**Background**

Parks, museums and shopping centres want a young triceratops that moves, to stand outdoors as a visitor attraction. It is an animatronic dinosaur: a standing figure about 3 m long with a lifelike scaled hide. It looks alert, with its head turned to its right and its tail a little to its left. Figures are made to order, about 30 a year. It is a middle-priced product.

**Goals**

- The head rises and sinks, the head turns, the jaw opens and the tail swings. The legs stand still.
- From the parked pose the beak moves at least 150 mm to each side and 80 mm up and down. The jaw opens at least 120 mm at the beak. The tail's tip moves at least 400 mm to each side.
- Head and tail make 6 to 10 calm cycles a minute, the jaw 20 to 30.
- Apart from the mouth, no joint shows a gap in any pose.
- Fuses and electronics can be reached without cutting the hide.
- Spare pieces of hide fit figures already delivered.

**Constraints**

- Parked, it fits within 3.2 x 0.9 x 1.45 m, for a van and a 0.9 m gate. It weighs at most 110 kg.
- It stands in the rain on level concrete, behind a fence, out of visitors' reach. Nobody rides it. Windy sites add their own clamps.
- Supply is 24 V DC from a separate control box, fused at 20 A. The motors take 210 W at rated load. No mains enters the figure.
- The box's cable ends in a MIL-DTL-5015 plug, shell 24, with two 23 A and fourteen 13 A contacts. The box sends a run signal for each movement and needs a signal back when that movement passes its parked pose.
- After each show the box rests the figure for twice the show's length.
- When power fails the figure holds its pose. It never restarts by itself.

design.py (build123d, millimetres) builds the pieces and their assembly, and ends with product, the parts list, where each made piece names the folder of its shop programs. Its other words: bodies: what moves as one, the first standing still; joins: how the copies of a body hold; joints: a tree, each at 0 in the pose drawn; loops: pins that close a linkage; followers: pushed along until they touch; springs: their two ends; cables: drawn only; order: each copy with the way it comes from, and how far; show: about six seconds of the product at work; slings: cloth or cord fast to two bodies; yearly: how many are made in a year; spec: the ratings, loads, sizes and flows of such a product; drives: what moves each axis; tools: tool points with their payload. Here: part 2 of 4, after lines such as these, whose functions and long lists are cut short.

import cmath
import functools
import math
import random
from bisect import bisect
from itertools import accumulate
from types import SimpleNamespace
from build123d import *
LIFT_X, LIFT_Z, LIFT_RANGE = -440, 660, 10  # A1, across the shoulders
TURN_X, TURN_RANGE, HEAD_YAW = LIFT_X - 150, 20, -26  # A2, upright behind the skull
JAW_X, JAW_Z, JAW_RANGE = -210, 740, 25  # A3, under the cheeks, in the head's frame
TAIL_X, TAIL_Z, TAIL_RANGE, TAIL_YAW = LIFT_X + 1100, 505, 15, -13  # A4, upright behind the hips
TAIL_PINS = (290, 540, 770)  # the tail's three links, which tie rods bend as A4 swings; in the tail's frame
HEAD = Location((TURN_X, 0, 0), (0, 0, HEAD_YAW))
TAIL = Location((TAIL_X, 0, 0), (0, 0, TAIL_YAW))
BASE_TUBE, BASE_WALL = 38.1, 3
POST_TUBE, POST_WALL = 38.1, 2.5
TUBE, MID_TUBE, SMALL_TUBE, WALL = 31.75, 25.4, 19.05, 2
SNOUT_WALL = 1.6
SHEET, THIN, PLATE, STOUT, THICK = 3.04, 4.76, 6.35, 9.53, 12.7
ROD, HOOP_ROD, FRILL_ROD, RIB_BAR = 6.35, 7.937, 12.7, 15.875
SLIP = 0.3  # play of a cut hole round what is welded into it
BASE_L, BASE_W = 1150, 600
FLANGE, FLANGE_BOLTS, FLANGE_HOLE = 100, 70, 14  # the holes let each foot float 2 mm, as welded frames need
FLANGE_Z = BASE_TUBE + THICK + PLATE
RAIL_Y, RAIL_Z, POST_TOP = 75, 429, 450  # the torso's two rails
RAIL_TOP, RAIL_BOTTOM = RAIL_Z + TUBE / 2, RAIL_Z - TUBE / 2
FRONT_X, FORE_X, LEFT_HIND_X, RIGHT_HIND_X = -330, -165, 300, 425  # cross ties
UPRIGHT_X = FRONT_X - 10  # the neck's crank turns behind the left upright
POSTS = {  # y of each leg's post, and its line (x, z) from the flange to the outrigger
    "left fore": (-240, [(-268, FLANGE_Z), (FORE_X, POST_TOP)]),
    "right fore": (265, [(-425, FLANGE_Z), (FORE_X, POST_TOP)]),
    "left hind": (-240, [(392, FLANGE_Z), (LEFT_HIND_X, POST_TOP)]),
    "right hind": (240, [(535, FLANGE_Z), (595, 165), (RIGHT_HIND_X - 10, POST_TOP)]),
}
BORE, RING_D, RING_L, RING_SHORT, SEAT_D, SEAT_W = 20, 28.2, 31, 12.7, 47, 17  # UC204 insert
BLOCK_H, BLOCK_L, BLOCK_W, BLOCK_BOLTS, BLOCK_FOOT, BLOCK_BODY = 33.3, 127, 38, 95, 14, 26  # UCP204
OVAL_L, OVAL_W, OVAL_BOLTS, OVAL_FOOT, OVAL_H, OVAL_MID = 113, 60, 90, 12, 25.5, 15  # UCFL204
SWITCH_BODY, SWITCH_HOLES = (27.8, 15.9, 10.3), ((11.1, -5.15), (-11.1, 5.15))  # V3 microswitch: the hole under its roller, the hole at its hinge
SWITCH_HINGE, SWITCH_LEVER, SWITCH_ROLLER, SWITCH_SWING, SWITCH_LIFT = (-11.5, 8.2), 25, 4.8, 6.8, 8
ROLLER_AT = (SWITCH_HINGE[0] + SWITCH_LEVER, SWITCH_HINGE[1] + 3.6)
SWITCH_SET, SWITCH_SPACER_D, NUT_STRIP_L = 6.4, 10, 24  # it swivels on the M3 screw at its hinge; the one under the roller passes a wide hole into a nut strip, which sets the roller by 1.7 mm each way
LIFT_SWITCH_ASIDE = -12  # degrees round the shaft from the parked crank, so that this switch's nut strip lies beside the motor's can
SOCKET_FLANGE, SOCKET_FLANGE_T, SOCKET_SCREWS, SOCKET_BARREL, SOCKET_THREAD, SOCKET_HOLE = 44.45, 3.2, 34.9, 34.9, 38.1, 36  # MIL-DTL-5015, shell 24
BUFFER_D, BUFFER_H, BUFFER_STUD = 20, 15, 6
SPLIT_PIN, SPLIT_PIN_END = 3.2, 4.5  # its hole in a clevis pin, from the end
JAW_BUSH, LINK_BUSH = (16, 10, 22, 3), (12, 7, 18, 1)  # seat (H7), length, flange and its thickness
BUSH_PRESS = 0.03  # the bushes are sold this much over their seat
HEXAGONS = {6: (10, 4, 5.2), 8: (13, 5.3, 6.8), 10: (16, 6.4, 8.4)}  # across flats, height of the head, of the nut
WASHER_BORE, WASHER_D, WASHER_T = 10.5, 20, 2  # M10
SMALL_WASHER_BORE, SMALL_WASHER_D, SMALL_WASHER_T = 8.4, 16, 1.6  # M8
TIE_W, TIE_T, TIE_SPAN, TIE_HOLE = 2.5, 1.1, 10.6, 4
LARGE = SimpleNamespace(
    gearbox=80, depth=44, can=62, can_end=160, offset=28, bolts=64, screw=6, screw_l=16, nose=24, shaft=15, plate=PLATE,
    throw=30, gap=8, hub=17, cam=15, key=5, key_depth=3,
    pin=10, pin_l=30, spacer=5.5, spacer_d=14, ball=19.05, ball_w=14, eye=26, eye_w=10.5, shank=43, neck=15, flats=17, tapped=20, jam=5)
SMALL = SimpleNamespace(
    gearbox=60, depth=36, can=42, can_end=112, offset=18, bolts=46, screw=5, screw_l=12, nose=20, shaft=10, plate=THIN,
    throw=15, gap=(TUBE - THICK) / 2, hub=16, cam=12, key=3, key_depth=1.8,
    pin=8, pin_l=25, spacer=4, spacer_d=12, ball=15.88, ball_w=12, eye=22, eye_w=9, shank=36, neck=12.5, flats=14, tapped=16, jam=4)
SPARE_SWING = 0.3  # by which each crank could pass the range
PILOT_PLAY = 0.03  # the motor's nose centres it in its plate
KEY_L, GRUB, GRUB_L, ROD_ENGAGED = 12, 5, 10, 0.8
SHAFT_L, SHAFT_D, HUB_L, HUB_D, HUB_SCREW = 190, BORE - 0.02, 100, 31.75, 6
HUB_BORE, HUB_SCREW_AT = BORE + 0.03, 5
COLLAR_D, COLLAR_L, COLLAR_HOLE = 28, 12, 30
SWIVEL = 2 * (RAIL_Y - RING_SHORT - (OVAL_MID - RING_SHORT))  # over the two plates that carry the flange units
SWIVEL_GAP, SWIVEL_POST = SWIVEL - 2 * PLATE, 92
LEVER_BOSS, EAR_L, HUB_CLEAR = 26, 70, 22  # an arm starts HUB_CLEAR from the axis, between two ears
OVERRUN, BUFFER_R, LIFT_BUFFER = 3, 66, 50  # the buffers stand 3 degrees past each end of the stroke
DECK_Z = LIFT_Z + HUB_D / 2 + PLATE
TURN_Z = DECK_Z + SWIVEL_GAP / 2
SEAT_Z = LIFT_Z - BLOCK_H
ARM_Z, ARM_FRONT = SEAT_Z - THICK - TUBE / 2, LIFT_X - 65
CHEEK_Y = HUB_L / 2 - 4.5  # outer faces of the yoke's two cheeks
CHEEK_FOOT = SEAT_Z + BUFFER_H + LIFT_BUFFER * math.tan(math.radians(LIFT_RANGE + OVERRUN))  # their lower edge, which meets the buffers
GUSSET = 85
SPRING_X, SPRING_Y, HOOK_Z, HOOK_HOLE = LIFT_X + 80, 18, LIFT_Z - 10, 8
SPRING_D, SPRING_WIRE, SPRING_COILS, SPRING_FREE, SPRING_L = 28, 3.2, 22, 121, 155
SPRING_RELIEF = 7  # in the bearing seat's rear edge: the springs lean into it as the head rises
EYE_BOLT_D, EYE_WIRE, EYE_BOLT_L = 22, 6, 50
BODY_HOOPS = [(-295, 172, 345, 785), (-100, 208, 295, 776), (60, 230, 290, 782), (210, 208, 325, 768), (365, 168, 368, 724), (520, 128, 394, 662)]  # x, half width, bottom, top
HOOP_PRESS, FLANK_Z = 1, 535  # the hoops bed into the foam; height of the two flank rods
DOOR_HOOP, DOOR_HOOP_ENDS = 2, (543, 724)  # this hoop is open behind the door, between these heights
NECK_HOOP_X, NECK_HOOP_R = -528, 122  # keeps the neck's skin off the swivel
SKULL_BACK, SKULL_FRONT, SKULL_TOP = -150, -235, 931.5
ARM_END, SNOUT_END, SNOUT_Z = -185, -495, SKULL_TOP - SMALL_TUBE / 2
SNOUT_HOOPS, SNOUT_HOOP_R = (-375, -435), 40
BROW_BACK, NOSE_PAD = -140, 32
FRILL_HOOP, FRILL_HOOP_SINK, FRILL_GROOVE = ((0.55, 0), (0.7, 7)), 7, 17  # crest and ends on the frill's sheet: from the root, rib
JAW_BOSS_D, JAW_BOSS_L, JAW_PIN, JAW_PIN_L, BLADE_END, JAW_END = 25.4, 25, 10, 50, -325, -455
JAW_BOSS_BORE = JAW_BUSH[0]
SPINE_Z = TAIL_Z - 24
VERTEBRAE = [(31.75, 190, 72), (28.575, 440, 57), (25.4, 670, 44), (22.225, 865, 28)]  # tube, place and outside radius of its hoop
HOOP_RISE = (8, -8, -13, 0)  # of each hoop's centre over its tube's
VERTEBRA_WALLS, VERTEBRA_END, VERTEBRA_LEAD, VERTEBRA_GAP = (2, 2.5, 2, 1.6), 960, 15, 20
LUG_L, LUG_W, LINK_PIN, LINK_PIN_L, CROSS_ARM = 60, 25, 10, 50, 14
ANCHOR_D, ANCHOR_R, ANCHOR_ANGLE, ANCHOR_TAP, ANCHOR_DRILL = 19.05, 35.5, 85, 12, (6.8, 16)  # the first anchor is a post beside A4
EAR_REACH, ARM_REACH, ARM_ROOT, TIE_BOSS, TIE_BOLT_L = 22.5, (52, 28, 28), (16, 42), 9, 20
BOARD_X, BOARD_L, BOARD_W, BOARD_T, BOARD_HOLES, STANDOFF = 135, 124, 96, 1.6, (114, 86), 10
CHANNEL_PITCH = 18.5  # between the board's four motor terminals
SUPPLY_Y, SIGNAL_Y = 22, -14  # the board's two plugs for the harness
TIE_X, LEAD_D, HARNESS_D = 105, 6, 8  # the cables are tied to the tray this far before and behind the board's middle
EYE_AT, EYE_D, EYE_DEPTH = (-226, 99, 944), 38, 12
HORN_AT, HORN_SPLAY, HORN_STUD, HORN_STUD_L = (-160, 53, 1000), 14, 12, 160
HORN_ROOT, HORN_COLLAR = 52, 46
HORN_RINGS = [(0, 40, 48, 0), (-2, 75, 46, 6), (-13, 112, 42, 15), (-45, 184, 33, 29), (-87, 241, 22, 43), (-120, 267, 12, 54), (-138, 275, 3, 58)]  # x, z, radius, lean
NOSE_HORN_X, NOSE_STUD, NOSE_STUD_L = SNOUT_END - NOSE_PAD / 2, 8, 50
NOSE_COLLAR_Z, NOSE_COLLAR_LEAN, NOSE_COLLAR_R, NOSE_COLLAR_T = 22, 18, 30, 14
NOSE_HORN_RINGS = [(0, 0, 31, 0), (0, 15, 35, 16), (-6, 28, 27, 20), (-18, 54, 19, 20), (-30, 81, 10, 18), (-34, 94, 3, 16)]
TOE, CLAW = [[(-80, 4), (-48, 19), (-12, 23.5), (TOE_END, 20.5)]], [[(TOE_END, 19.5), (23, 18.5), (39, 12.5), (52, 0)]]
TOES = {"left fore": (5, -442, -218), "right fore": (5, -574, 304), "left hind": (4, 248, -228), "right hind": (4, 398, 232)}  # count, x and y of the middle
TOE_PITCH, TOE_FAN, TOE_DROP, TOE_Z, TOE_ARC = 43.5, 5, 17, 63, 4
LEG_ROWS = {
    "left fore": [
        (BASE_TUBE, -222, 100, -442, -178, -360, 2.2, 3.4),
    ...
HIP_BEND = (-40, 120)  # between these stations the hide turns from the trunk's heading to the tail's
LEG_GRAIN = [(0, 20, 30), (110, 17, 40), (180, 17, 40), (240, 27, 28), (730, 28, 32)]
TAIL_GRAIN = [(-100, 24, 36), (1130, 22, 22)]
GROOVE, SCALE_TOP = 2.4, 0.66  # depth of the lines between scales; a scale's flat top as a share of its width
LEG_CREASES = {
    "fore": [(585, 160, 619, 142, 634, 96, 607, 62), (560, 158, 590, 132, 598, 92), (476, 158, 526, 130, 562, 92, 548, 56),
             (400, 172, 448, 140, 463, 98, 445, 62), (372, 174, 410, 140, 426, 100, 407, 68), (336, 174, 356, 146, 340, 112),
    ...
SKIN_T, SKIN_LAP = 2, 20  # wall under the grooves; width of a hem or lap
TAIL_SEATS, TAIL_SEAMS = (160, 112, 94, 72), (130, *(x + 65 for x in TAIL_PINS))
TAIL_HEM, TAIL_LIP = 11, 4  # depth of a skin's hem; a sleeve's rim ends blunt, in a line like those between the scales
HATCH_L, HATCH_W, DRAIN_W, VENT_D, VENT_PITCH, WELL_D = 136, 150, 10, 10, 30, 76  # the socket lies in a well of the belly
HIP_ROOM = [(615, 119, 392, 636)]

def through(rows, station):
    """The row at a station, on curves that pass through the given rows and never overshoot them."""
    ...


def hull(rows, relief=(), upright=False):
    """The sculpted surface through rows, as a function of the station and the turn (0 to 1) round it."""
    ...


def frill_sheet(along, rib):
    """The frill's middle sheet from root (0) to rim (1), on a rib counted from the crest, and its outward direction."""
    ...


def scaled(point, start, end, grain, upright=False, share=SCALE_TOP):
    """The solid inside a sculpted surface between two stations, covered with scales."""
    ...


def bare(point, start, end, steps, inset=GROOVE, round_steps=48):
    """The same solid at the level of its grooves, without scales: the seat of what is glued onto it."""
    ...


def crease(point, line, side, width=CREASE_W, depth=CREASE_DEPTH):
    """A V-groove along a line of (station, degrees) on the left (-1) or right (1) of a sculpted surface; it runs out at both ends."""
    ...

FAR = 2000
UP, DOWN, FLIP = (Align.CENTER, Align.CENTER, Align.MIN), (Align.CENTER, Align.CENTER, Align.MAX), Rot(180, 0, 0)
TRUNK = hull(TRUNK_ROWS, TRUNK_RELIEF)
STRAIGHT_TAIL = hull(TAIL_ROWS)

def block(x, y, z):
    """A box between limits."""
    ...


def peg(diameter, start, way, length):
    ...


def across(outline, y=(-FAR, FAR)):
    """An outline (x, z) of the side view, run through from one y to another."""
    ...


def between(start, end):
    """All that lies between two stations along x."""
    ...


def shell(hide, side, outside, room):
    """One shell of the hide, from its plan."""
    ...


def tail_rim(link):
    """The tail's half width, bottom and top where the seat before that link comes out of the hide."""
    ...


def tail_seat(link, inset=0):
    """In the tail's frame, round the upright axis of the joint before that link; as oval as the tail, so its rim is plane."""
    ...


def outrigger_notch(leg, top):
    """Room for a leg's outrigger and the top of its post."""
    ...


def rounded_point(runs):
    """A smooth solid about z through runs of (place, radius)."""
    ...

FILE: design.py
def horn_loft(rings):
    return Solid.make_loft([Wire([Edge.make_circle(radius, Plane(Location((x, 0, z), (0, -lean, 0))))]) for x, z, radius, lean in rings])


def brow_socket():
    return peg(HORN_STUD + 0.2, (0, 0, SKULL_TOP + HORN_STUD_L + 4 - HORN_AT[2]), (0, 0, -1), HORN_STUD_L)


def nose_horn_socket():
    return peg(NOSE_STUD + 0.2, (0, 0, NOSE_STUD_L - THICK + 3), (0, 0, -1), 2 * NOSE_STUD_L)


@functools.cache
def make_brow_horn():
    with BuildPart() as horn:
        Cylinder(HORN_ROOT, HORN_COLLAR, align=UP)
        fillet(horn.edges().sort_by(Axis.Z)[-1], 5)
        add(horn_loft(HORN_RINGS))
        add(brow_socket(), mode=Mode.SUBTRACT)
    return horn.part


def make_nose_horn():
    with BuildPart() as horn:
        add(horn_loft(NOSE_HORN_RINGS))
        with Locations(Location((-4, 0, NOSE_COLLAR_Z), (0, -NOSE_COLLAR_LEAN, 0))):
            Torus(NOSE_COLLAR_R, NOSE_COLLAR_T / 2)
        add(nose_horn_socket(), mode=Mode.SUBTRACT)
    return horn.part


def make_eye():
    with BuildPart() as dome:
        with BuildSketch(Plane.XZ):
            with BuildLine():
                Polyline((0, 9), (0, -EYE_DEPTH), (EYE_D / 2, -EYE_DEPTH), (EYE_D / 2, -2))
                TangentArc((0, 9), (EYE_D / 2, -2), tangent=(1, 0))
            make_face()
        revolve(axis=Axis.Z)
    return dome.part


def claw_places(leg):
    count, x, y = TOES[leg]
    toes = [k - (count - 1) / 2 for k in range(count)]
    return [Pos(x + TOE_ARC * k * k, y + TOE_PITCH * k, TOE_Z) * Rot(0, 0, -TOE_FAN * k) * Rot(0, -90 - TOE_DROP, 0) for k in toes]


def toes(leg):
    with BuildPart() as row:
        for place in claw_places(leg):
            add(place * Rot(0, 0, 180) * rounded_point(TOE))
    return row.part


@functools.cache
def leg_hide(leg):
    rows = LEG_ROWS[leg]
    with BuildPart() as hide:
        add(scaled(hull(rows, upright=True), rows[0][0], rows[-1][0], LEG_GRAIN, upright=True))
        add(toes(leg))
    return hide.part


@functools.cache
def bare_trunk(end):
    return bare(TRUNK, *{"fore": (-430, 20), "hind": (160, 610)}[end], 15)


def leg_plan(leg, outer):
    """The outer or inner half of a leg, parted along its middle. The inner half ends at the top of the post."""
    y, line = POSTS[leg]
    out, rows = math.copysign(1, y), LEG_ROWS[leg]
    middle = [(row[1], row[0]) for row in rows if row[0] <= POST_TOP]
    parting = [(rows[0][1], 0), *middle[1:], (0, POST_TOP + 15)] + ([(0, FAR), (out * FAR, FAR), (out * FAR, 0)] if outer else [(0, 0)])
    half = Solid.extrude(Face(Wire.make_polygon([(-FAR, *corner) for corner in parting])), (2 * FAR, 0, 0))
    inside = out * min(abs(y) - POST_TUBE / 2, *(abs(place) - 1 for place, _ in middle))
    outside = y + out * POST_TUBE / 2 if outer else 2 * y
    reach = [POST_TUBE / 2 * math.hypot(b[0] - a[0], b[1] - a[1]) / (b[1] - a[1]) for a, b in zip(line, line[1:])]
    room = [across([(a[0] - r, a[1]), (a[0] + r, a[1]), (b[0] + r, b[1]), (b[0] - r, b[1])], (inside, outside)) for a, b, r in zip(line, line[1:], reach)]
    room += [block((line[0][0] - FLANGE / 2 - 1, line[0][0] + FLANGE / 2 + 1), (y - FLANGE / 2 - 1, y + FLANGE / 2 + 1), (0, FLANGE_Z + 10)), outrigger_notch(leg, POST_TOP + 8)]
    trunk = [bare_trunk(leg.split()[1])]
    creases = [crease(hull(rows, upright=True), line, out) for line in LEG_CREASES[leg.split()[1]]]
    return (leg_hide(leg), half, creases, room + trunk) if outer else (leg_hide(leg), half, creases + trunk, room)


def make_left_fore_outer():
    return shell(*leg_plan("left fore", outer=True))


def make_left_fore_inner():
    return shell(*leg_plan("left fore", outer=False))


def make_right_fore_outer():
    return shell(*leg_plan("right fore", outer=True))


def make_right_fore_inner():
    return shell(*leg_plan("right fore", outer=False))


def make_left_hind_outer():
    return shell(*leg_plan("left hind", outer=True))


def make_left_hind_inner():
    return shell(*leg_plan("left hind", outer=False))


def make_right_hind_outer():
    return shell(*leg_plan("right hind", outer=True))


def make_right_hind_inner():
    return shell(*leg_plan("right hind", outer=False))


def tail_hull(station, turn, inset=0):
    """The tail's surface, in its own frame."""
    share = through([(-FAR, 1), (HIP_BEND[0], 1), (HIP_BEND[1], 0), (FAR, 0)], station)[0]
    return STRAIGHT_TAIL(station, turn, inset).rotate(Axis.Z, -TAIL_YAW * share)


@functools.cache
def tail_hide():
    """One run of scales, from which the sleeves and the skins between them are parted."""
    return scaled(tail_hull, TAIL_GRAIN[0][0], TAIL_GRAIN[-1][0], TAIL_GRAIN)


@functools.cache
def inside_tail(link):
    return bare(tail_hull, (0, *TAIL_PINS)[link] - TAIL_SEATS[link] - 30, TAIL_SEAMS[link] + 5, 12, GROOVE + SKIN_T, 64)


def tail_bore(link, start, end):
    """It grips that vertebra's hoop."""
    return peg(2 * (VERTEBRAE[link][2] - HOOP_PRESS), (start, 0, SPINE_Z + HOOP_RISE[link]), (1, 0, 0), end - start)


def tail_room(link):
    """A bore through a sleeve. In the tip it ends behind the hoop, and a square pocket holds the rest of the vertebra."""
    start, (size, hoop_x, _) = TAIL_SEAMS[link] - 3 * SKIN_LAP, VERTEBRAE[link]
    if link < len(TAIL_PINS):
        return tail_bore(link, start, TAIL_PINS[link]) - tail_seat(link + 1)
    return tail_bore(link, start, hoop_x + ROD) + block((start, VERTEBRA_END + 2), (-size / 2, size / 2), (SPINE_Z - size / 2, SPINE_Z + size / 2))


def tail_sculpt(link):
    """A sleeve, still solid: a spigot in front, and behind it the seat of the next skin."""
    seam, last = TAIL_SEAMS[link], link == len(TAIL_PINS)
    outside = [between(-FAR, seam) - inside_tail(link)] + ([] if last else [tail_seat(link + 1)])
    end = FAR if last else TAIL_PINS[link] - math.sqrt(TAIL_SEATS[link + 1] ** 2 - (tail_rim(link + 1)[0] - TAIL_LIP) ** 2)
    return shell(tail_hide(), between(seam - SKIN_LAP, end), outside, [])


def before_seat(link, inset=0):
    return between(-FAR, (0, *TAIL_PINS)[link]) - tail_seat(link, inset)


def tail_skin_sculpt(link):
    """The skin over the joint before that link, still solid."""
    return shell(tail_hide(), between(-FAR, TAIL_SEAMS[link]), [before_seat(link)], [])


def tail_hem(link):
    """The opening that a skin's hem leaves."""
    if not link:
        (_, half, low, high), = HIP_ROOM
        return Rot(0, 0, -TAIL_YAW) * peg(2 * half, (-50, 0, (low + high) / 2), (-1, 0, 0), TAIL_SEATS[0])
    half, low, high = tail_rim(link)
    with BuildPart() as opening:
        with BuildSketch(Plane.YZ.offset(TAIL_PINS[link - 1] - 30)), Locations((0, (low + high) / 2)):
            Ellipse(half - TAIL_HEM, (high - low) / 2 - TAIL_HEM)
        extrude(amount=-TAIL_SEATS[link])
    return opening.part


def tail_skin_room(link):
    """Inside the skin, and through its hem."""
    return inside_tail(link).cut(before_seat(link, SKIN_T)).fuse(tail_hem(link))


def hollowed(sculpt, room):
    with BuildPart() as part:
        add(sculpt)
        add(room, mode=Mode.SUBTRACT)
    return part.part


def make_tail_root():
    return hollowed(tail_sculpt(0), tail_room(0))


def make_tail_middle():
    return hollowed(tail_sculpt(1), tail_room(1))


def make_tail_rear():
    return hollowed(tail_sculpt(2), tail_room(2))


def make_tail_tip():
    return hollowed(tail_sculpt(3), tail_room(3))


def make_hip_skin():
    return hollowed(tail_skin_sculpt(0), tail_skin_room(0))


def make_first_tail_skin():
    return hollowed(tail_skin_sculpt(1), tail_skin_room(1))


def make_second_tail_skin():
    return hollowed(tail_skin_sculpt(2), tail_skin_room(2))


def make_third_tail_skin():
    return hollowed(tail_skin_sculpt(3), tail_skin_room(3))


# ---------------------------------------------------------------- the four drives
def polar(radius, degrees):
    return cmath.rect(radius, math.radians(degrees))


def spot(point, z=0, degrees=0):
    return Location((point.real, point.imag, z), (0, 0, degrees))


def heading(point):
    return math.degrees(cmath.phase(point))


def lever_opening(nose, cam):
    """How far a home switch's lever stands open with its roller on a crank's nose, whose centre is given in the switch's coordinates."""
    arm, toward = (complex(*point) - complex(*SWITCH_HINGE) for point in (ROLLER_AT, (nose.X, nose.Y)))
    apart = math.acos((abs(arm) ** 2 + abs(toward) ** 2 - (cam + SWITCH_ROLLER / 2) ** 2) / (2 * abs(arm) * abs(toward)))
    return round(heading(toward / arm) - math.degrees(apart), 2)


def crank_drive(size, plane, swing, middle, rod, side, crank_side, can, parked=0, aside=0):
    """A crank and rod that swing a lever by `swing` to each side of `middle`. The plane is the motor plate's face, its origin the joint's axis.
    The motor's shaft lies on the line through the lever's two end places, so the two strokes take the same time."""
    lever = int(size.throw / math.sin(math.radians(swing + SPARE_SWING)))
    centre = polar(math.sqrt(lever ** 2 - size.throw ** 2), middle) + polar(rod, middle + side * 90)
    tip = polar(lever, middle + parked)
    reach = abs(tip - centre)
    angle = heading(tip - centre) + crank_side * math.degrees(math.acos((size.throw ** 2 + reach ** 2 - rod ** 2) / (2 * size.throw * reach)))
    pin, frame = centre + polar(size.throw, angle), Location(plane)
    rod_z = size.gap + THICK + size.spacer + size.ball_w / 2
    motor = spot(centre, -size.plate, can + 180)
    switch = spot(centre + polar(size.throw + size.cam + SWITCH_ROLLER / 2, angle + aside), SWITCH_LIFT, angle + aside + 90) * Pos(-ROLLER_AT[0], -ROLLER_AT[1])
    opening = lever_opening((switch.inverse() * spot(pin)).position, size.cam)
    screws = [motor * spot(polar(size.bolts / 2, 120 * k), size.plate) for k in range(3)]
    switch_screws = [switch * Pos(x, y, -SWITCH_LIFT) for x, y in SWITCH_HOLES]
    ends = [frame * spot(a, rod_z, heading(a - b)) * Rot(0, 90, 0) * Rot(0, 0, 90) for a, b in ((pin, tip), (tip, pin))]
    return SimpleNamespace(
        size=size, frame=frame, axis=plane.z_dir, lever_l=lever, rod_l=rod - 2 * (size.shank - ROD_ENGAGED * size.tapped), swing=swing, middle=middle,
        shaft_hole=spot(centre), screw_holes=screws, switch_holes=switch_screws,
        motor=frame * motor, shaft=frame * spot(centre, -size.plate, angle), crank=frame * spot(centre, size.gap, angle), lever=frame * spot(0j, size.gap, middle + parked),
        screws=[frame * place for place in screws], switch=frame * switch, switch_feet=[frame * place for place in switch_screws],
        opening=opening, switch_lever=frame * switch * Location(SWITCH_HINGE, (0, 0, opening)) * Pos(-Vector(SWITCH_HINGE)),
        pins=[frame * spot(point, size.gap + THICK) for point in (pin, tip)], ends=ends)


SWIVEL_TOP = TAIL_Z + SWIVEL_GAP / 2
LIFT = crank_drive(LARGE, Plane((LIFT_X, -CHEEK_Y + THICK + LARGE.gap, LIFT_Z), (1, 0, 0), (0, -1, 0)), LIFT_RANGE, 0, 140, -1, -1, -15, aside=LIFT_SWITCH_ASIDE)
TURN = crank_drive(LARGE, Plane((TURN_X, 0, DECK_Z)), TURN_RANGE, -73, 310, 1, -1, 0)
SWISH = crank_drive(LARGE, Plane((TAIL_X, 0, SWIVEL_TOP), (1, 0, 0), (0, 0, -1)), TAIL_RANGE, 131, 140, 1, -1, 150)  # the motor's screws straddle the tail beam
BITE = crank_drive(SMALL, Plane(HEAD * Location(Plane((JAW_X, TUBE / 2, JAW_Z), (1, 0, 0), (0, -1, 0)))), JAW_RANGE / 2, 180 + JAW_RANGE / 2, 120, -1, 1, 0, -JAW_RANGE / 2)
LARGE_DRIVES, SWIVELS = (LIFT, TURN, SWISH), (TURN, SWISH)
DRIVES = (*LARGE_DRIVES, BITE)
# Each hub's middle: z is the axis, x the cross screw.
AXLES = [
    Location(Plane((LIFT_X, 0, LIFT_Z), (0, 0, 1), (0, 1, 0))),
    HEAD * Location((0, 0, TURN_Z), (0, 0, 90)),
    TAIL * Location((0, 0, TAIL_Z), (0, 0, -90)),
]
BLOCKS = [Location((LIFT_X, side * RAIL_Y, SEAT_Z), (0, 0, 90 + side * 90)) for side in (-1, 1)]
OVALS = [drive.frame * place for drive in SWIVELS for place in (Pos(0, 0, -PLATE) * FLIP, Pos(0, 0, SWIVEL - PLATE))]
INSERTS = [place * Location((0, 0, BLOCK_H), (90, 0, 0)) for place in BLOCKS] + [place * Pos(0, 0, OVAL_MID) for place in OVALS]
OVAL_HOLES = [(-OVAL_BOLTS / 2, 0), (OVAL_BOLTS / 2, 0)]
LIFT_BUFFERS = [(way * LIFT_BUFFER, CHEEK_Y - THICK / 2) for way in (-1, 1)]


def buffer_spots(drive):
    """Where the two buffers of an upright axis stand: the lever's flank meets them just past its stroke."""
    taper = math.asin((LEVER_BOSS - LARGE.cam) / drive.lever_l)
    aside = drive.swing + OVERRUN + math.degrees(math.asin((LEVER_BOSS + BUFFER_D / 2) / BUFFER_R) - taper)
    return [spot(polar(BUFFER_R, drive.middle + way * aside)) for way in (-1, 1)]


def tie_points(link):
    """In the plan of that vertebra: the joint before it, the anchor and the arm's end that its tie rod joins, and the joint behind it."""
    before, behind = (0, *TAIL_PINS)[link], TAIL_PINS[link]
    return before, before + (1j * EAR_REACH if link else polar(ANCHOR_R, ANCHOR_ANGLE)), behind - 1j * ARM_REACH[link], behind


def tie_rod(link):
    """The first lies over its vertebra, the other two under theirs. The frame is the face of the arm."""
    _, anchor, arm, _ = tie_points(link)
    frame = SPINE * Rot(180 * bool(link), 0, 0) * Pos(0, 0, VERTEBRAE[link + 1][0] / 2 + STOUT)
    a, b = (point.conjugate() if link else point for point in (anchor, arm))
    ends = [frame * spot(p, SMALL_WASHER_T + SMALL.ball_w / 2, heading(p - q)) * Rot(0, 90, 0) * Rot(0, 0, 90) for p, q in ((a, b), (b, a))]
    return SimpleNamespace(size=SMALL, frame=frame, pins=[frame * spot(a), frame * spot(b)], ends=ends, rod_l=5 * round((abs(a - b) - 2 * (SMALL.shank - ROD_ENGAGED * SMALL.tapped)) / 5))


def link_swings(degrees):
    """How far the three links bend, each the same way as the joint before it, when A4 stands at that angle."""
    swings = [degrees]
    for link, reach in enumerate(ARM_REACH):
        before, anchor, arm, behind = tie_points(link)
        toward = before + (anchor - before) * polar(1, -swings[-1]) - behind
        swings.append(heading(toward) + math.degrees(math.acos((reach ** 2 + abs(toward) ** 2 - abs(arm - anchor) ** 2) / (2 * reach * abs(toward)))) - 270)
    return swings[1:]


SPINE = TAIL * Pos(0, 0, SPINE_Z)
TIE_RODS = [tie_rod(link) for link in range(len(TAIL_PINS))]
ANCHOR_FOOT = TAIL_Z - SWIVEL_GAP / 2
ANCHOR_L = round(TIE_RODS[0].frame.position.Z - ANCHOR_FOOT, 2)


# ---------------------------------------------------------------- sawn tube
def sawn(size, wall, length, start=0, end=0):
    """Square tube along x from 0; start and end are mitres, in degrees about z."""
    with BuildPart() as tube:
        with BuildSketch(Plane.YZ.offset(-size)):
            RectangleRounded(size, size, wall + 1)
            RectangleRounded(size - 2 * wall, size - 2 * wall, 1, mode=Mode.SUBTRACT)
        extrude(amount=length + 2 * size)
        split(bisect_by=Plane((0, 0, 0), z_dir=(1, -math.tan(math.radians(start)), 0)), keep=Keep.TOP)
        split(bisect_by=Plane((length, 0, 0), z_dir=(1, -math.tan(math.radians(end)), 0)), keep=Keep.BOTTOM)
    return tube.part


def post_cut(leg, part=0):
    """Length and mitres of a post: level at the flange and at the top, halved at a hock."""
    line = POSTS[leg][1]
    leans = [math.degrees(math.atan2(b[0] - a[0], b[1] - a[1])) for a, b in zip(line, line[1:])]
    cuts = [0, *((a + b) / 2 for a, b in zip(leans, leans[1:])), 0]
    return POST_TUBE, POST_WALL, math.dist(line[part], line[part + 1]), cuts[part] - leans[part], cuts[part + 1] - leans[part]


def post_place(leg, part=0):
    y, line = POSTS[leg]
    (x0, z0), (x1, z1) = line[part:part + 2]
    return Location(Plane((x0, y, z0), (x1 - x0, 0, z1 - z0), (0, -1, 0)))


def foot_place(leg, z):
    y, line = POSTS[leg]
    return Pos(line[0][0], y, z)


def outrigger_place(leg, x):
    side = math.copysign(1, POSTS[leg][0])
    return Location((x, side * (RAIL_Y + TUBE / 2), RAIL_Z), (0, 0, side * 90))


def vertebra_span(link):
    return (HUB_CLEAR if link == 0 else TAIL_PINS[link - 1] - VERTEBRA_LEAD), (VERTEBRA_END if link == len(TAIL_PINS) else TAIL_PINS[link] - VERTEBRA_GAP)


CUTS = {  # section, wall, length on the middle line, mitres
    "long rail": (BASE_TUBE, BASE_WALL, BASE_L - BASE_TUBE, 45, -45),
    "short rail": (BASE_TUBE, BASE_WALL, BASE_W - BASE_TUBE, 45, -45),
    **{f"{leg} post": post_cut(leg) for leg in POSTS},
    "right hind shin": post_cut("right hind", 1),
    "torso rail": (TUBE, WALL, RIGHT_HIND_X - UPRIGHT_X + TUBE),
    "cross tie": (TUBE, WALL, 2 * RAIL_Y - TUBE),
    "outrigger": (TUBE, WALL, POSTS["right hind"][0] - RAIL_Y - (TUBE + POST_TUBE) / 2),
    "long outrigger": (TUBE, WALL, POSTS["right fore"][0] - RAIL_Y - (TUBE + POST_TUBE) / 2),
    "upright": (TUBE, WALL, ARM_Z - RAIL_TOP, 0, 45),
    "neck arm": (TUBE, WALL, UPRIGHT_X - ARM_FRONT, -45, 0),
    "tail beam": (TUBE, WALL, TAIL_X - OVAL_L / 2 - 14 - RIGHT_HIND_X - TUBE / 2),
    "swivel post": (MID_TUBE, WALL, SWIVEL_GAP),
    "skull arm": (TUBE, WALL, -ARM_END - HUB_CLEAR),
    "snout tube": (SMALL_TUBE, SNOUT_WALL, BROW_BACK - 50 - SNOUT_END),
    **{f"vertebra {link}": (size, VERTEBRA_WALLS[link], vertebra_span(link)[1] - vertebra_span(link)[0]) for link, (size, *_) in enumerate(VERTEBRAE)},
}


def make_right_rail():
    return sawn(*CUTS["long rail"])


def make_left_rail():
    return sawn(*CUTS["long rail"])


def make_front_rail():
    return sawn(*CUTS["short rail"])


def make_rear_rail():
    return sawn(*CUTS["short rail"])


def make_left_fore_post():
    return sawn(*CUTS["left fore post"])


def make_right_fore_post():
    return sawn(*CUTS["right fore post"])


def make_left_hind_post():
    return sawn(*CUTS["left hind post"])


def make_right_hind_post():
    return sawn(*CUTS["right hind post"])


def make_right_hind_shin():
    return sawn(*CUTS["right hind shin"])


def make_torso_rail():
    return sawn(*CUTS["torso rail"])


def make_cross_tie():
    return sawn(*CUTS["cross tie"])


def make_outrigger():
    return sawn(*CUTS["outrigger"])


def make_long_outrigger():
    return sawn(*CUTS["long outrigger"])


def make_upright():
    return sawn(*CUTS["upright"])


def make_neck_arm():
    return sawn(*CUTS["neck arm"])


def make_tail_beam():
    return sawn(*CUTS["tail beam"])


def make_swivel_post():
    return sawn(*CUTS["swivel post"])


def make_skull_arm():
    return sawn(*CUTS["skull arm"])


def make_snout_tube():
    return sawn(*CUTS["snout tube"])


def vertebra(link):
    with BuildPart() as tube:
        add(sawn(*CUTS[f"vertebra {link}"]))
        if link:
            with Locations((VERTEBRA_LEAD, 0)):
                Hole(LINK_BUSH[0] / 2)
    return tube.part


def make_first_vertebra():
    return vertebra(0)


def make_second_vertebra():
    return vertebra(1)


def make_third_vertebra():
    return vertebra(2)


def make_fourth_vertebra():
    return vertebra(3)


# ---------------------------------------------------------------- cut plate
def rounded_outline(corners, radius):
    with BuildSketch(mode=Mode.PRIVATE) as outline:
        Polygon(*corners, align=None)
        fillet(outline.vertices(), radius)
    return outline.sketch


def link_outline(near, far, length):
    """Two circles on the x axis and their tangents."""
    lean = math.degrees(math.acos((near - far) / length))
    a, b = polar(near, lean), length + polar(far, lean)
    with BuildSketch(mode=Mode.PRIVATE) as outline:
        with BuildLine():
            ThreePointArc((a.real, a.imag), (-near, 0), (a.real, -a.imag))
            Line((a.real, -a.imag), (b.real, -b.imag))
            ThreePointArc((b.real, -b.imag), (length + far, 0), (b.real, b.imag))
            Line((b.real, b.imag), (a.real, a.imag))
        make_face()
    return outline.sketch


def plate(outline, thickness, holes=()):
    """A flat piece on z = 0, with holes (diameter, places); a negative thickness hangs below."""
    with BuildPart() as part:
        extrude(outline, amount=thickness, dir=(0, 0, 1))
        for diameter, places in holes:
            with Locations(*places):
                Hole(diameter / 2)
    return part.part


def oblong(length, width, radius):
    with BuildSketch(mode=Mode.PRIVATE) as outline:
        RectangleRounded(length, width, radius)
    return outline.sketch


def grid(length, width):
    return [(a * length / 2, b * width / 2) for a in (-1, 1) for b in (-1, 1)]


def motor_holes(drive):
    size = drive.size
    return [(size.nose + PILOT_PLAY, [drive.shaft_hole]), (size.screw * 1.1, drive.screw_holes), (SWITCH_SET, drive.switch_holes[:1]), (3, drive.switch_holes[1:])]


OVAL_SEAT = [(COLLAR_HOLE, [(0, 0)]), (10, OVAL_HOLES)]  # M10
HUB_SEAT = (HUB_D + SLIP, [(0, 0)])


def make_foot_pad():
    return plate(oblong(FLANGE, FLANGE, 15), THICK, [(10, grid(FLANGE_BOLTS, FLANGE_BOLTS))])  # M10


def make_foot_flange():
    return plate(oblong(FLANGE, FLANGE, 15), PLATE, [(FLANGE_HOLE, grid(FLANGE_BOLTS, FLANGE_BOLTS))])


def make_gusset():
    return plate(rounded_outline([(0, -12), (0, -GUSSET), (-10, -GUSSET), (-GUSSET, -10), (-GUSSET, 0), (-12, 0)], 2), THIN)


def make_bearing_seat():
    """Joins the neck arms and carries both pillow blocks (M10) and the neck's buffers (M6)."""
    with BuildSketch() as outline:
        RectangleRounded(BLOCK_L, 2 * RAIL_Y + BLOCK_W, 6)
        RectangleRounded(2 * LIFT_BUFFER - 28, 2 * RAIL_Y - BLOCK_W, 8, mode=Mode.SUBTRACT)
        with Locations((BLOCK_L / 2, 0)):
            RectangleRounded(2 * SPRING_RELIEF, 2 * SPRING_Y + SPRING_D, 6, mode=Mode.SUBTRACT)
    return plate(outline.sketch, THICK, [(10, grid(BLOCK_BOLTS, 2 * RAIL_Y)), (BUFFER_STUD, LIFT_BUFFERS)])


def make_spring_anchor():
    back, half = FRONT_X - 2 - SPRING_X, SPRING_Y + 18
    return plate(rounded_outline([(-14, -half), (back, -half), (back, half), (-14, half)], 5), PLATE, [(9, [(0, -SPRING_Y), (0, SPRING_Y)])])


def make_lift_motor_plate():
    """Stands on the two front cross ties."""
    front, back, foot = FRONT_X - LIFT_X, FORE_X + 12 - LIFT_X, RAIL_TOP - LIFT_Z
    return plate(rounded_outline([(front, foot), (back, foot), (back, foot + 100), (front + 72, foot + 120), (front + 20, foot + 120)], 4), -PLATE, motor_holes(LIFT))


TIES = [(-TIE_X, CHANNEL_PITCH * (channel - 1.5)) for channel in range(4)] + [(TIE_X, SUPPLY_Y), (TIE_X, SIGNAL_Y)]


def make_board_tray():
    """Roofs the board (M3); its two tongues take the cable ties."""
    with BuildSketch() as outline:
        RectangleRounded(BOARD_L + 6, 2 * RAIL_Y + 10, 6)
        RectangleRounded(2 * TIE_X + 16, 4 * CHANNEL_PITCH + 8, 6)
    return plate(outline.sketch, SHEET, [(3, grid(*BOARD_HOLES)), (TIE_HOLE, [(x, y + side * (TIE_SPAN + TIE_T) / 2) for x, y in TIES for side in (-1, 1)])])


SOCKET_SPAN = [Vector(x, 0, low + HOOP_ROD / 2) for x, _, low, _ in BODY_HOOPS[3:5]]  # the socket's plate lies in the bottoms of these two hoops


def make_socket_plate():
    """Closes the belly's well and carries the socket (M3)."""
    end, middle = (SOCKET_SPAN[1] - SOCKET_SPAN[0]).length / 2 + HOOP_ROD, WELL_D / 2
    edge = [(-end, 9), (-middle, middle - 4), (middle, middle - 4), (end, 9)]
    return plate(rounded_outline([(x, -y) for x, y in edge] + edge[::-1], 4), -SHEET, [(SOCKET_HOLE, [(0, 0)]), (3, grid(SOCKET_SCREWS, SOCKET_SCREWS))])


def make_nut_strip():
    """Behind a motor's plate: the home switch's clamp screw (M3) draws it tight."""
    return plate(oblong(NUT_STRIP_L, SWITCH_SPACER_D + 2, 3), -SHEET, [(3, [(0, 0)])])


def make_yoke_deck():
    corners = [(-76, -48), (-44, -74), (60, -50), (300, -50), (364, -22), (364, 46), (336, 94), (282, 94), (240, 50), (-20, 50), (-76, 56)]
    return plate(rounded_outline(corners, 12), -PLATE, [*OVAL_SEAT, *motor_holes(TURN), (BUFFER_STUD, buffer_spots(TURN)), (14, [(LIFT_X - TURN_X, HUB_SCREW_AT)])])


def make_hip_deck():
    corners = [(62, -24), (62, 24), (14, 84), (-30, 74), (-190, 36), (-224, 10), (-224, -40), (-160, -86), (-112, -76), (-70, -36)]
    return plate(rounded_outline(corners, 12), -PLATE, [*OVAL_SEAT, *motor_holes(SWISH), (BUFFER_STUD, buffer_spots(SWISH))])


def make_swivel_plate():
    return plate(rounded_outline([(-66, -20), (-14, -50), (SWIVEL_POST + 20, -20), (SWIVEL_POST + 20, 20), (-14, 50), (-66, 20)], 10), PLATE, OVAL_SEAT)

def cheek_outline(back):
    """A cheek of the yoke about A1: it carries the deck, and its lower edge meets the buffers."""
    top, stop = HUB_D / 2, CHEEK_FOOT - LIFT_Z
    rear = [(back, top), (back, -top), (LIFT_BUFFER + 20, -top)]
    corners = [(-130, top), *rear, (LIFT_BUFFER + 12, stop), (LIFT_BUFFER - 12, stop), (18, -LEVER_BOSS), (-18, -LEVER_BOSS), (12 - LIFT_BUFFER, stop), (-130, stop)]
    with BuildSketch() as outline:
        add(rounded_outline(corners, 3))
        SlotCenterPoint((0, top), (0, 0), HUB_D + SLIP, mode=Mode.SUBTRACT)  # saddle for the hub
    return outline.sketch


def make_lever_cheek():
    return plate(cheek_outline(LIFT.lever_l + LARGE.cam), THICK, [(LARGE.pin, [(LIFT.lever_l, 0)])])


def make_short_cheek():
    return plate(cheek_outline(SPRING_X - LIFT_X + 25), THICK)


def make_spring_hanger():
    """Between the cheeks, under the deck; each of its two fingers takes a spring's hook."""
    half, top = CHEEK_Y - THICK, DECK_Z - PLATE - HOOK_Z
    with BuildSketch() as outline:
        Polygon((-half, HOOK_HOLE / 2), (half, HOOK_HOLE / 2), (half, top), (-half, top), align=None)
        with Locations((-SPRING_Y, 0), (SPRING_Y, 0)):
            SlotCenterPoint((0, HOOK_HOLE / 2), (0, 0), SPRING_D - 2 * SPRING_WIRE - 1.6)
    return plate(outline.sketch, SHEET, [(HOOK_HOLE, [(-SPRING_Y, 0), (SPRING_Y, 0)])])


def make_turn_lever():
    return plate(link_outline(LEVER_BOSS, LARGE.cam, TURN.lever_l), THICK, [HUB_SEAT, (LARGE.pin, [(TURN.lever_l, 0)])])


def make_tail_lever():
    return plate(link_outline(LEVER_BOSS, LARGE.cam, SWISH.lever_l), THICK, [HUB_SEAT, (LARGE.pin, [(SWISH.lever_l, 0)])])


def make_hub_ear():
    return plate(link_outline(LEVER_BOSS - 2, 10, EAR_L), THIN, [HUB_SEAT])


def skull_corners():
    """A skull plate about A3: its rear edge stays clear of the neck's hem."""
    back, front, top = SKULL_BACK - JAW_X, SKULL_FRONT - JAW_X, SKULL_TOP - JAW_Z
    return [(front, 40), (front, -20), (back, -20), (back, 10), (20, 22), (20, 80), (back, top - 50), (back, top), (front, top)]


def make_skull_plate():
    return plate(rounded_outline(skull_corners(), 4), -THIN, [(JAW_PIN + 0.1, [(0, 0)])])


def make_jaw_motor_plate():
    """The right skull plate, drawn forward to carry the jaw's motor."""
    corners = [*skull_corners(), (-70, 168), (-128, 168), (-128, 80), (-100, 66)]
    return plate(rounded_outline(corners, 4), -THIN, [(JAW_PIN + 0.1, [(0, 0)]), *motor_holes(BITE)])


def make_brow_plate():
    back, front, half = BROW_BACK - HORN_AT[0], SKULL_FRONT - HORN_AT[0], HORN_AT[1] + 16
    corners = [(back, -half), (back, half), (-back, half), (-back, 28), (front, 28), (front, -28), (-back, -28), (-back, -half)]
    return plate(rounded_outline(corners, 5), THICK, [(HORN_STUD, [(0, -HORN_AT[1]), (0, HORN_AT[1])])])


def make_nose_pad():
    return plate(oblong(NOSE_PAD, SMALL_TUBE + 2, 2), THICK, [(NOSE_STUD, [(0, 0)])])


def make_jaw_blade():
    """One piece from the pivot to the chin."""
    edge = [(0, 15), (BITE.lever_l + 15, 15), (JAW_X - BLADE_END, SMALL_TUBE / 2), (JAW_X - JAW_END, SMALL_TUBE / 2)]
    with BuildSketch() as outline:
        Circle(JAW_BOSS_D / 2 + 9)
        Polygon(*((x, -y) for x, y in edge), *edge[::-1], align=None)
    return plate(outline.sketch, THICK, [(JAW_BOSS_D + SLIP, [(0, 0)]), (SMALL.pin, [(BITE.lever_l, 0)])])


def make_tail_lug():
    with BuildSketch() as outline:
        SlotCenterPoint(((LUG_W / 2 - LUG_L) / 2, 0), (0, 0), LUG_W)
    return plate(outline.sketch, THIN, [(LINK_PIN, [(0, 0)])])


def make_anchor_lug():
    """A lower lug with an ear, which anchors the next tie rod (M8)."""
    with BuildSketch() as outline:
        SlotCenterPoint(((LUG_W / 2 - LUG_L) / 2, 0), (0, 0), LUG_W)
        SlotCenterPoint((0, EAR_REACH / 2), (0, EAR_REACH), 2 * TIE_BOSS)
    return plate(outline.sketch, PLATE, [(LINK_PIN, [(0, 0)]), (SMALL.pin, [(0, EAR_REACH)])])


def tail_arm(reach):
    """About its link's pin: welded on the vertebra behind the lug, it reaches forward to the tie rod's bolt (M8)."""
    (front, back), side = ARM_ROOT, 1.5 - LUG_W / 2
    corners = [(front, 2), (front, side), (-TIE_BOSS, TIE_BOSS - reach), (-TIE_BOSS, -TIE_BOSS - reach), (TIE_BOSS, -TIE_BOSS - reach), (back, side), (back, 2)]
    return plate(rounded_outline(corners, 5), STOUT, [(SMALL.pin, [(0, -reach)])])


def make_long_tail_arm():
    return tail_arm(ARM_REACH[0])


def make_tail_arm():
    return tail_arm(ARM_REACH[1])


def tail_cross(link):
    """About its hoop's centre, +x downward. Where a tie rod runs under the vertebra it has no lower arm."""
    (size, _, radius), tube = VERTEBRAE[link], (HOOP_RISE[link], 0)
    with BuildSketch() as outline:
        with Locations(tube):
            Rectangle(4 * radius, CROSS_ARM, align=(Align.MAX if 0 < link < len(TAIL_PINS) else Align.CENTER, Align.CENTER))
            Rectangle(CROSS_ARM, 4 * radius)
            RectangleRounded(size + 9, size + 9, 6)
            RectangleRounded(size + SLIP, size + SLIP, 2, mode=Mode.SUBTRACT)
        Circle(radius - ROD, mode=Mode.INTERSECT)
    return plate(outline.sketch, SHEET)


def make_first_cross():
    return tail_cross(0)


def make_second_cross():
    return tail_cross(1)


def make_third_cross():
    return tail_cross(2)


def make_fourth_cross():
    return tail_cross(3)


def keyway_top(size):
    return size.shaft / 2 - size.key_depth + size.key + 0.2


def crank_blank(size):
    return plate(link_outline(size.hub, size.cam, size.throw), THICK, [(size.shaft + 0.02, [(0, 0)]), (size.pin, [(size.throw, 0)])])


def crank(size):
    """Keyed to the motor's shaft. Its nose is the cam that works the home switch."""
    with BuildPart() as part:
        add(crank_blank(size))
        Box(keyway_top(size), size.key, THICK, align=(Align.MAX, Align.CENTER, Align.MIN), mode=Mode.SUBTRACT)
        add(peg(GRUB, (0, 0, THICK / 2), (-1, 0, 0), 2 * size.hub), mode=Mode.SUBTRACT)
    return part.part


def make_crank():
    return crank(LARGE)


def make_jaw_crank():
    return crank(SMALL)


def make_fuse_board():
    return plate(oblong(BOARD_L, BOARD_W, 3), BOARD_T, [(3.2, grid(*BOARD_HOLES))])


# ---------------------------------------------------------------- rod
HOOP_GAP = 1  # between a hoop's ends, closed by the weld


def bent(line, diameter=ROD):
    with BuildPart() as rod:
        with BuildSketch(Plane(line @ 0, z_dir=line % 0)):
            Circle(diameter / 2)
        sweep(path=line)
    return rod.part


def straight(length, diameter=ROD):
    with BuildPart() as rod:
        Cylinder(diameter / 2, length)
    return rod.part


def body_hoop(number):
    """An upright oval across x; its ends meet on the right, below the flank rod."""
    _, half, low, high = BODY_HOOPS[number]
    radius, top, bottom = half - HOOP_ROD / 2, high - half, low + half
    with BuildLine(Plane.YZ) as line:
        Line((radius, bottom + HOOP_GAP), (radius, top))
        CenterArc((0, top), radius, 0, 180)
        Line((-radius, top), (-radius, bottom))
        CenterArc((0, bottom), radius, 180, 180)
    return bent(line.wire(), HOOP_ROD)


def door_hoop_arc():
    """How far the open hoop's upper arc runs, from the left flank over the back to the door."""
    _, half, _, high = BODY_HOOPS[DOOR_HOOP]
    return 180 - round(math.degrees(math.asin((DOOR_HOOP_ENDS[1] - high + half) / (half - HOOP_ROD / 2))))


def stay_length(number):
    _, half, low, _ = BODY_HOOPS[number]
    return 2 * round(math.sqrt((half - HOOP_ROD / 2) ** 2 - (low + half - RAIL_BOTTOM + HOOP_ROD / 2) ** 2) + 1)


def make_first_hoop():
    return body_hoop(0)


def make_second_hoop():
    return body_hoop(1)


def make_third_hoop():
    """Open behind the door: the flank rod holds one end, the backbone the other."""
    _, half, low, high = BODY_HOOPS[DOOR_HOOP]
    radius, top, bottom = half - HOOP_ROD / 2, high - half, low + half
    with BuildLine(Plane.YZ) as line:
        Line((radius, DOOR_HOOP_ENDS[0]), (radius, bottom))
        CenterArc((0, bottom), radius, 0, -180)
        Line((-radius, bottom), (-radius, top))
        CenterArc((0, top), radius, 180, -door_hoop_arc())
    return bent(line.wire(), HOOP_ROD)


def make_fourth_hoop():
    return body_hoop(3)


def make_fifth_hoop():
    return body_hoop(4)


def make_sixth_hoop():
    return body_hoop(5)


def make_first_stay():
    return straight(stay_length(0), HOOP_ROD)


def make_second_stay():
    return straight(stay_length(1), HOOP_ROD)


def make_third_stay():
    return straight(stay_length(2), HOOP_ROD)


def make_fourth_stay():
    return straight(stay_length(3), HOOP_ROD)


def make_fifth_stay():
    return straight(stay_length(4), HOOP_ROD)


def make_sixth_stay():
    return straight(stay_length(5), HOOP_ROD)


FLANK_BEND = 20
BACKBONE_DROP = (0, 0, 0.1, 0.4, 0.6)  # where it crosses a hoop at a slant it lies lower


def flank_corners():
    """The flank rod runs inside the hoops, from the first to the last, straight past the fifth."""
    corners = [(x, half - HOOP_ROD - ROD / 2 + (0.3 if k == 2 else -0.17)) for k, (x, half, *_) in enumerate(BODY_HOOPS)]  # it crosses all but the third at a slant
    ends = [Vector(a) + (Vector(a) - Vector(b)).normalized() * 8 for a, b in (corners[:2], corners[:-3:-1])]
    return [(ends[0].X, ends[0].Y), *corners[1:-2], (ends[1].X, ends[1].Y)]


def make_flank_rod():
    with BuildLine() as line:
        FilletPolyline(*flank_corners(), radius=FLANK_BEND)
    return bent(line.wire())


def backbone_corners():
    """The backbone runs under the hoops' crowns, from the second to the last."""
    corners = [Vector(x, high - 1.5 * HOOP_ROD - drop) for (x, _, _, high), drop in zip(BODY_HOOPS[1:], BACKBONE_DROP)]
    return [a + (a - b).normalized() * 8 if b else a for a, b in zip(corners, (corners[1], None, None, None, corners[-2]))]


def make_backbone():
    with BuildLine() as line:
        FilletPolyline(*backbone_corners(), radius=FLANK_BEND)
    return bent(line.wire(), HOOP_ROD)


def ring_angle(radius):
    return 360 - math.degrees(HOOP_GAP / radius)


def ring(radius, angle=None, diameter=ROD):
    """Rod rolled about z to that middle radius, from +x onward."""
    with BuildPart() as part:
        with BuildSketch(Plane.XZ), Locations((radius, 0)):
            Circle(diameter / 2)
        revolve(axis=Axis.Z, revolution_arc=angle or ring_angle(radius))
    return part.part


NECK_STAY_Z = (CHEEK_FOOT - ROD / 2, TURN_Z + SWIVEL / 2 + ROD / 2)  # under the cheeks, and on the swivel plate
NECK_STAY_L = 2 * round(math.sqrt(NECK_HOOP_R ** 2 - ((NECK_STAY_Z[1] - NECK_STAY_Z[0]) / 2) ** 2))


def make_neck_hoop():
    return ring(NECK_HOOP_R)


def make_neck_stay():
    return straight(NECK_STAY_L)


def snout_hoop_z():
    """The snout's tube lies in the top of its hoops, on its two upper corners."""
    corner = SNOUT_WALL + 1
    flat = SMALL_TUBE / 2 - corner
    return SNOUT_Z + flat - math.sqrt((SNOUT_HOOP_R - ROD - corner) ** 2 - flat ** 2)


def make_snout_hoop():
    return ring(SNOUT_HOOP_R - ROD / 2)


def make_first_tail_hoop():
    return ring(VERTEBRAE[0][2] - ROD / 2)


def make_second_tail_hoop():
    return ring(VERTEBRAE[1][2] - ROD / 2)


def make_third_tail_hoop():
    return ring(VERTEBRAE[2][2] - ROD / 2)


def make_fourth_tail_hoop():
    return ring(VERTEBRAE[3][2] - ROD / 2)


def frill_hoop():
    """The arc that follows the frill's middle sheet through its crest and down both sides."""
    crest, foot = (middle - out * FRILL_HOOP_SINK for middle, out in (frill_sheet(*place) for place in FRILL_HOOP))
    up = crest - Vector(foot.X, 0, foot.Z)
    radius = round((up.length ** 2 + foot.Y ** 2) / (2 * up.length))
    angle = round(math.degrees(math.acos(1 - up.length / radius)))
    plane = Plane(crest - up.normalized() * radius, x_dir=up, z_dir=up.cross(Vector(0, 1, 0)))
    return SimpleNamespace(place=Location(plane) * Rot(0, 0, -angle), radius=radius, angle=2 * angle, crest=crest, up=up.normalized())


def crest_rib():
    """From the brow plate's rear edge up to the crest of the frill's hoop, which lies against its end."""
    start = Vector(BROW_BACK, 0, SKULL_TOP + THICK / 2)
    span = frill_hoop().crest - start
    return SimpleNamespace(start=start, way=span.normalized(), length=span.length - FRILL_ROD / 2, slope=math.degrees(math.atan2(span.Z, span.X)))


def make_frill_hoop():
    return ring(frill_hoop().radius, frill_hoop().angle, FRILL_ROD)


def make_crest_rib():
    rib = crest_rib()
    with BuildPart() as bar:
        add(peg(RIB_BAR, (-RIB_BAR, 0, 0), (1, 0, 0), rib.length + RIB_BAR))
        split(bisect_by=Plane((0, 0, 0), z_dir=(1, -math.tan(math.radians(rib.slope)), 0)), keep=Keep.TOP)
    return bar.part


def make_anchor_post():
    """Stands on the lower swivel plate and anchors the first tie rod (M8)."""
    with BuildPart() as post:
        Cylinder(ANCHOR_D / 2, ANCHOR_L)
        with Locations((0, 0, ANCHOR_L / 2)):
            CounterBoreHole(ANCHOR_DRILL[0] / 2, SMALL.pin / 2, ANCHOR_TAP, ANCHOR_DRILL[1])
    return post.part


def make_balance_spring():
    with BuildPart() as spring:
        Cylinder(SPRING_D / 2, SPRING_L, align=UP)
        Hole(SPRING_D / 2 - SPRING_WIRE)
    return spring.part


# ---------------------------------------------------------------- turned pieces
EDGE, SMALL_EDGE = 0.5, 0.3


def sleeve(outside, bore, length, align=UP, edge=EDGE):
    with BuildPart() as part:
        Cylinder(outside / 2, length, align=align)
        Hole(bore / 2)
        if edge:
            chamfer(part.edges().filter_by(GeomType.CIRCLE), edge)
    return part.part


def make_main_shaft():
    with BuildPart() as shaft:
        Cylinder(SHAFT_D / 2, SHAFT_L)
        chamfer(shaft.edges().filter_by(GeomType.CIRCLE), 2 * EDGE)
        with Locations((0, 0, HUB_SCREW_AT)):
            Cylinder((HUB_SCREW + 0.1) / 2, 2 * SHAFT_D, rotation=(0, 90, 0), mode=Mode.SUBTRACT)
    return shaft.part


def make_hub():
    """The cross screw passes the near wall and the shaft, and is threaded into the far wall."""
    with BuildPart() as hub:
        add(sleeve(HUB_D, HUB_BORE, HUB_L, align=Align.CENTER))
        add(peg(HUB_SCREW + 0.1, (0, 0, HUB_SCREW_AT), (1, 0, 0), HUB_D), mode=Mode.SUBTRACT)
        add(peg(HUB_SCREW, (0, 0, HUB_SCREW_AT), (-1, 0, 0), HUB_D), mode=Mode.SUBTRACT)
    return hub.part


def make_collar():
    return sleeve(COLLAR_D, BORE + 0.5, COLLAR_L)


def make_rod_spacer():
    return sleeve(LARGE.spacer_d, LARGE.pin + 0.2, LARGE.spacer, edge=SMALL_EDGE)


def make_jaw_spacer():
    return sleeve(SMALL.spacer_d, SMALL.pin + 0.2, SMALL.spacer, edge=SMALL_EDGE)


def make_jaw_boss():
    return sleeve(JAW_BOSS_D, JAW_BOSS_BORE, JAW_BOSS_L, align=Align.CENTER)


# ---------------------------------------------------------------- bought parts, drawn simply
@functools.cache
def hex_bolt(d, length):
    with BuildPart() as bolt:
        with BuildSketch():
            RegularPolygon(HEXAGONS[d][0] / 2, 6, major_radius=False)
        extrude(amount=HEXAGONS[d][1])
        Cylinder(d / 2, length, align=DOWN)
    return bolt.part


@functools.cache
def cap_screw(d, length):
    head, key = {3: (5.5, 2.5), 5: (8.5, 4), 6: (10, 5)}[d]
    with BuildPart() as screw:
        Cylinder(head / 2, d, align=UP)
        Cylinder(d / 2, length, align=DOWN)
        with BuildSketch(Plane.XY.offset(d)):
            RegularPolygon(key / 2, 6, major_radius=False)
        extrude(amount=-0.55 * d, mode=Mode.SUBTRACT)
    return screw.part


def set_screw(d, length):
    with BuildPart() as screw:
        Cylinder(d / 2, length, align=DOWN)
        chamfer(screw.edges().sort_by(Axis.Z)[0], 0.6)
        with BuildSketch():
            RegularPolygon(d / 4, 6, major_radius=False)
        extrude(amount=-2, mode=Mode.SUBTRACT)
    return screw.part


@functools.cache
def hexagon(flats, bore, height):
    with BuildPart() as nut:
        with BuildSketch():
            RegularPolygon(flats / 2, 6, major_radius=False)
        extrude(amount=height)
        Hole(bore / 2)
    return nut.part


def nut(d, height=None):
    return hexagon(HEXAGONS[d][0], d, height or HEXAGONS[d][2])


@functools.cache
def washer(thickness=WASHER_T, outside=WASHER_D, bore=WASHER_BORE):
    return sleeve(outside, bore, thickness, edge=0)


def cable_tie(cable):
    """Drawn tight over the tray, which lies on z = 0, and under cables of that diameter."""
    height = SHEET + cable + 0.1
    with BuildPart() as tie:
        with BuildSketch(Plane.YZ), Locations((0, SHEET - height / 2)):
            RectangleRounded(TIE_SPAN + 2 * TIE_T, height + 2 * TIE_T, TIE_T)
            Rectangle(TIE_SPAN, height, mode=Mode.SUBTRACT)
        extrude(amount=TIE_W / 2, both=True)
        with Locations((0, 0, SHEET)):
            Box(4.5, 4.5, 3.8, align=UP)
    return tie.part


def threaded_rod(d, length):
    with BuildPart() as rod:
        Cylinder(d / 2, length, align=DOWN)
    return rod.part


def make_standoff():
    with BuildPart() as post:
        add(hexagon(5.5, 3, STANDOFF))
        Cylinder(3 / 2, 3, align=UP)
        Cylinder(3 / 2, 6, align=DOWN)
    return post.part


def clevis_pin(d, length):
    """ISO 2341 B, 10 mm: the cross hole lies along y."""
    head, height, hole, end = 18, 4, SPLIT_PIN, SPLIT_PIN_END
    with BuildPart() as pin:
        Cylinder(d / 2 - 0.03, length, align=DOWN)
        chamfer(pin.edges().sort_by(Axis.Z)[0], 1)
        Cylinder(head / 2, height, align=UP)
        with Locations((0, 0, end - length)):
            Cylinder(hole / 2, 2 * d, rotation=(90, 0, 0), mode=Mode.SUBTRACT)
    return pin.part


def split_pin(wire, length, pin):
    """ISO 1234, as fitted: the eye stands on z = 0, and the legs are bent apart behind the pin."""
    gap, turn = wire / 100, math.radians(60)
    eye, height = wire / 2 + gap, 9 / 7 * wire
    foot = (height ** 2 + gap ** 2 - eye ** 2) / (2 * (eye - gap))
    x, z = (foot + gap) * eye / (foot + eye), foot * height / (foot + eye)
    with BuildPart() as part:
        for side, leg in ((1, length + 1.3 * wire), (-1, length)):
            with BuildSketch() as section:
                Circle(wire / 2)
                with Locations((side * (gap - wire), 0)):
                    Rectangle(2 * wire, 2 * wire, mode=Mode.SUBTRACT)
            knee, tail = (side * (gap + wire - wire * math.cos(turn)), -pin - wire * math.sin(turn)), leg - pin - wire * turn
            with BuildLine(Plane.XZ) as line:
                Line((side * gap, 0), (side * gap, -pin))
                TangentArc((side * gap, -pin), knee, tangent=(0, -1))
                Line(knee, (knee[0] + side * tail * math.sin(turn), knee[1] - tail * math.cos(turn)))
            sweep(section.sketch, path=line.line)
        with BuildLine(Plane.XZ) as line:
            rising = TangentArc((-gap, 0), (-x, z), tangent=(0, 1))
            over = TangentArc((-x, z), (x, z), tangent=rising % 1)
            TangentArc((x, z), (gap, 0), tangent=over % 1)
        sweep(section.sketch, path=line.line)
    return part.part


def make_eye_bolt():
    """The eye's top is the origin."""
    with BuildPart() as bolt:
        with Locations(Location((0, 0, -EYE_BOLT_D / 2), (90, 0, 0))):
            Torus((EYE_BOLT_D - EYE_WIRE) / 2, EYE_WIRE / 2)
        with Locations((0, 0, 3 - EYE_BOLT_D)):
            Cylinder(8 / 2, EYE_BOLT_L + 3, align=DOWN)
    return bolt.part


def make_buffer():
    with BuildPart() as buffer:
        Cylinder(BUFFER_D / 2, BUFFER_H, align=UP)
        chamfer(buffer.edges().sort_by(Axis.Z)[-1], 1)
        Cylinder(BUFFER_STUD / 2, BUFFER_STUD, align=DOWN)
    return buffer.part


def flanged_bush(seat, length, flange, thickness):
    """For a 10 mm pin; its flange stands on z = 0."""
    with BuildPart() as bush:
        Cylinder(flange / 2, thickness, align=UP)
        Cylinder((seat + BUSH_PRESS) / 2, length - thickness, align=DOWN)
        Hole((JAW_PIN + 0.02) / 2)
    return bush.part


def make_pillow_block():
    hub = 65 - BLOCK_H
    with BuildPart() as housing:
        with BuildSketch():
            RectangleRounded(BLOCK_L, BLOCK_W, 0.3 * BLOCK_W)
            with Locations((-BLOCK_BOLTS / 2, 0), (BLOCK_BOLTS / 2, 0)):
                SlotOverall(18, 13, mode=Mode.SUBTRACT)
        extrude(amount=BLOCK_FOOT)
        with BuildSketch(Plane.XZ):
            with Locations((0, BLOCK_H)):
                Circle(hub)
            Polygon((-1.12 * hub, BLOCK_FOOT / 2), (1.12 * hub, BLOCK_FOOT / 2), (hub, BLOCK_H), (-hub, BLOCK_H), align=None)
        extrude(amount=BLOCK_BODY / 2, both=True)
        with Locations(Location((0, 0, BLOCK_H), (0, 40, 0))):
            Cylinder(3, hub + 7, align=UP)  # grease nipple
        with Locations(Location((0, 0, BLOCK_H), (90, 0, 0))):
            Cylinder(SEAT_D / 2, 2 * BLOCK_BODY, mode=Mode.SUBTRACT)
            add(outer_ring())
    return housing.part


def outer_ring():
    return sleeve(SEAT_D + 1, RING_D + 0.1, SEAT_W, align=Align.CENTER, edge=0)


def make_flange_unit():
    with BuildPart() as housing:
        for turn in (0, 180):
            extrude(Rot(0, 0, turn) * link_outline(OVAL_W / 2, (OVAL_L - OVAL_BOLTS) / 2, OVAL_BOLTS / 2), amount=OVAL_FOOT, dir=(0, 0, 1))
        Cylinder(OVAL_W / 2 - 2, OVAL_H, align=UP)
        with Locations(Pos(0, 0, OVAL_H - 6) * Rot(0, 0, -50) * Rot(0, 90, 0)):
            Cylinder(3, OVAL_W / 2 + 8, align=UP)  # grease nipple
        Hole(SEAT_D / 2)
        with Locations((0, 0, OVAL_MID)):
            add(outer_ring())
        with Locations(*OVAL_HOLES):
            Hole(6)
    return housing.part
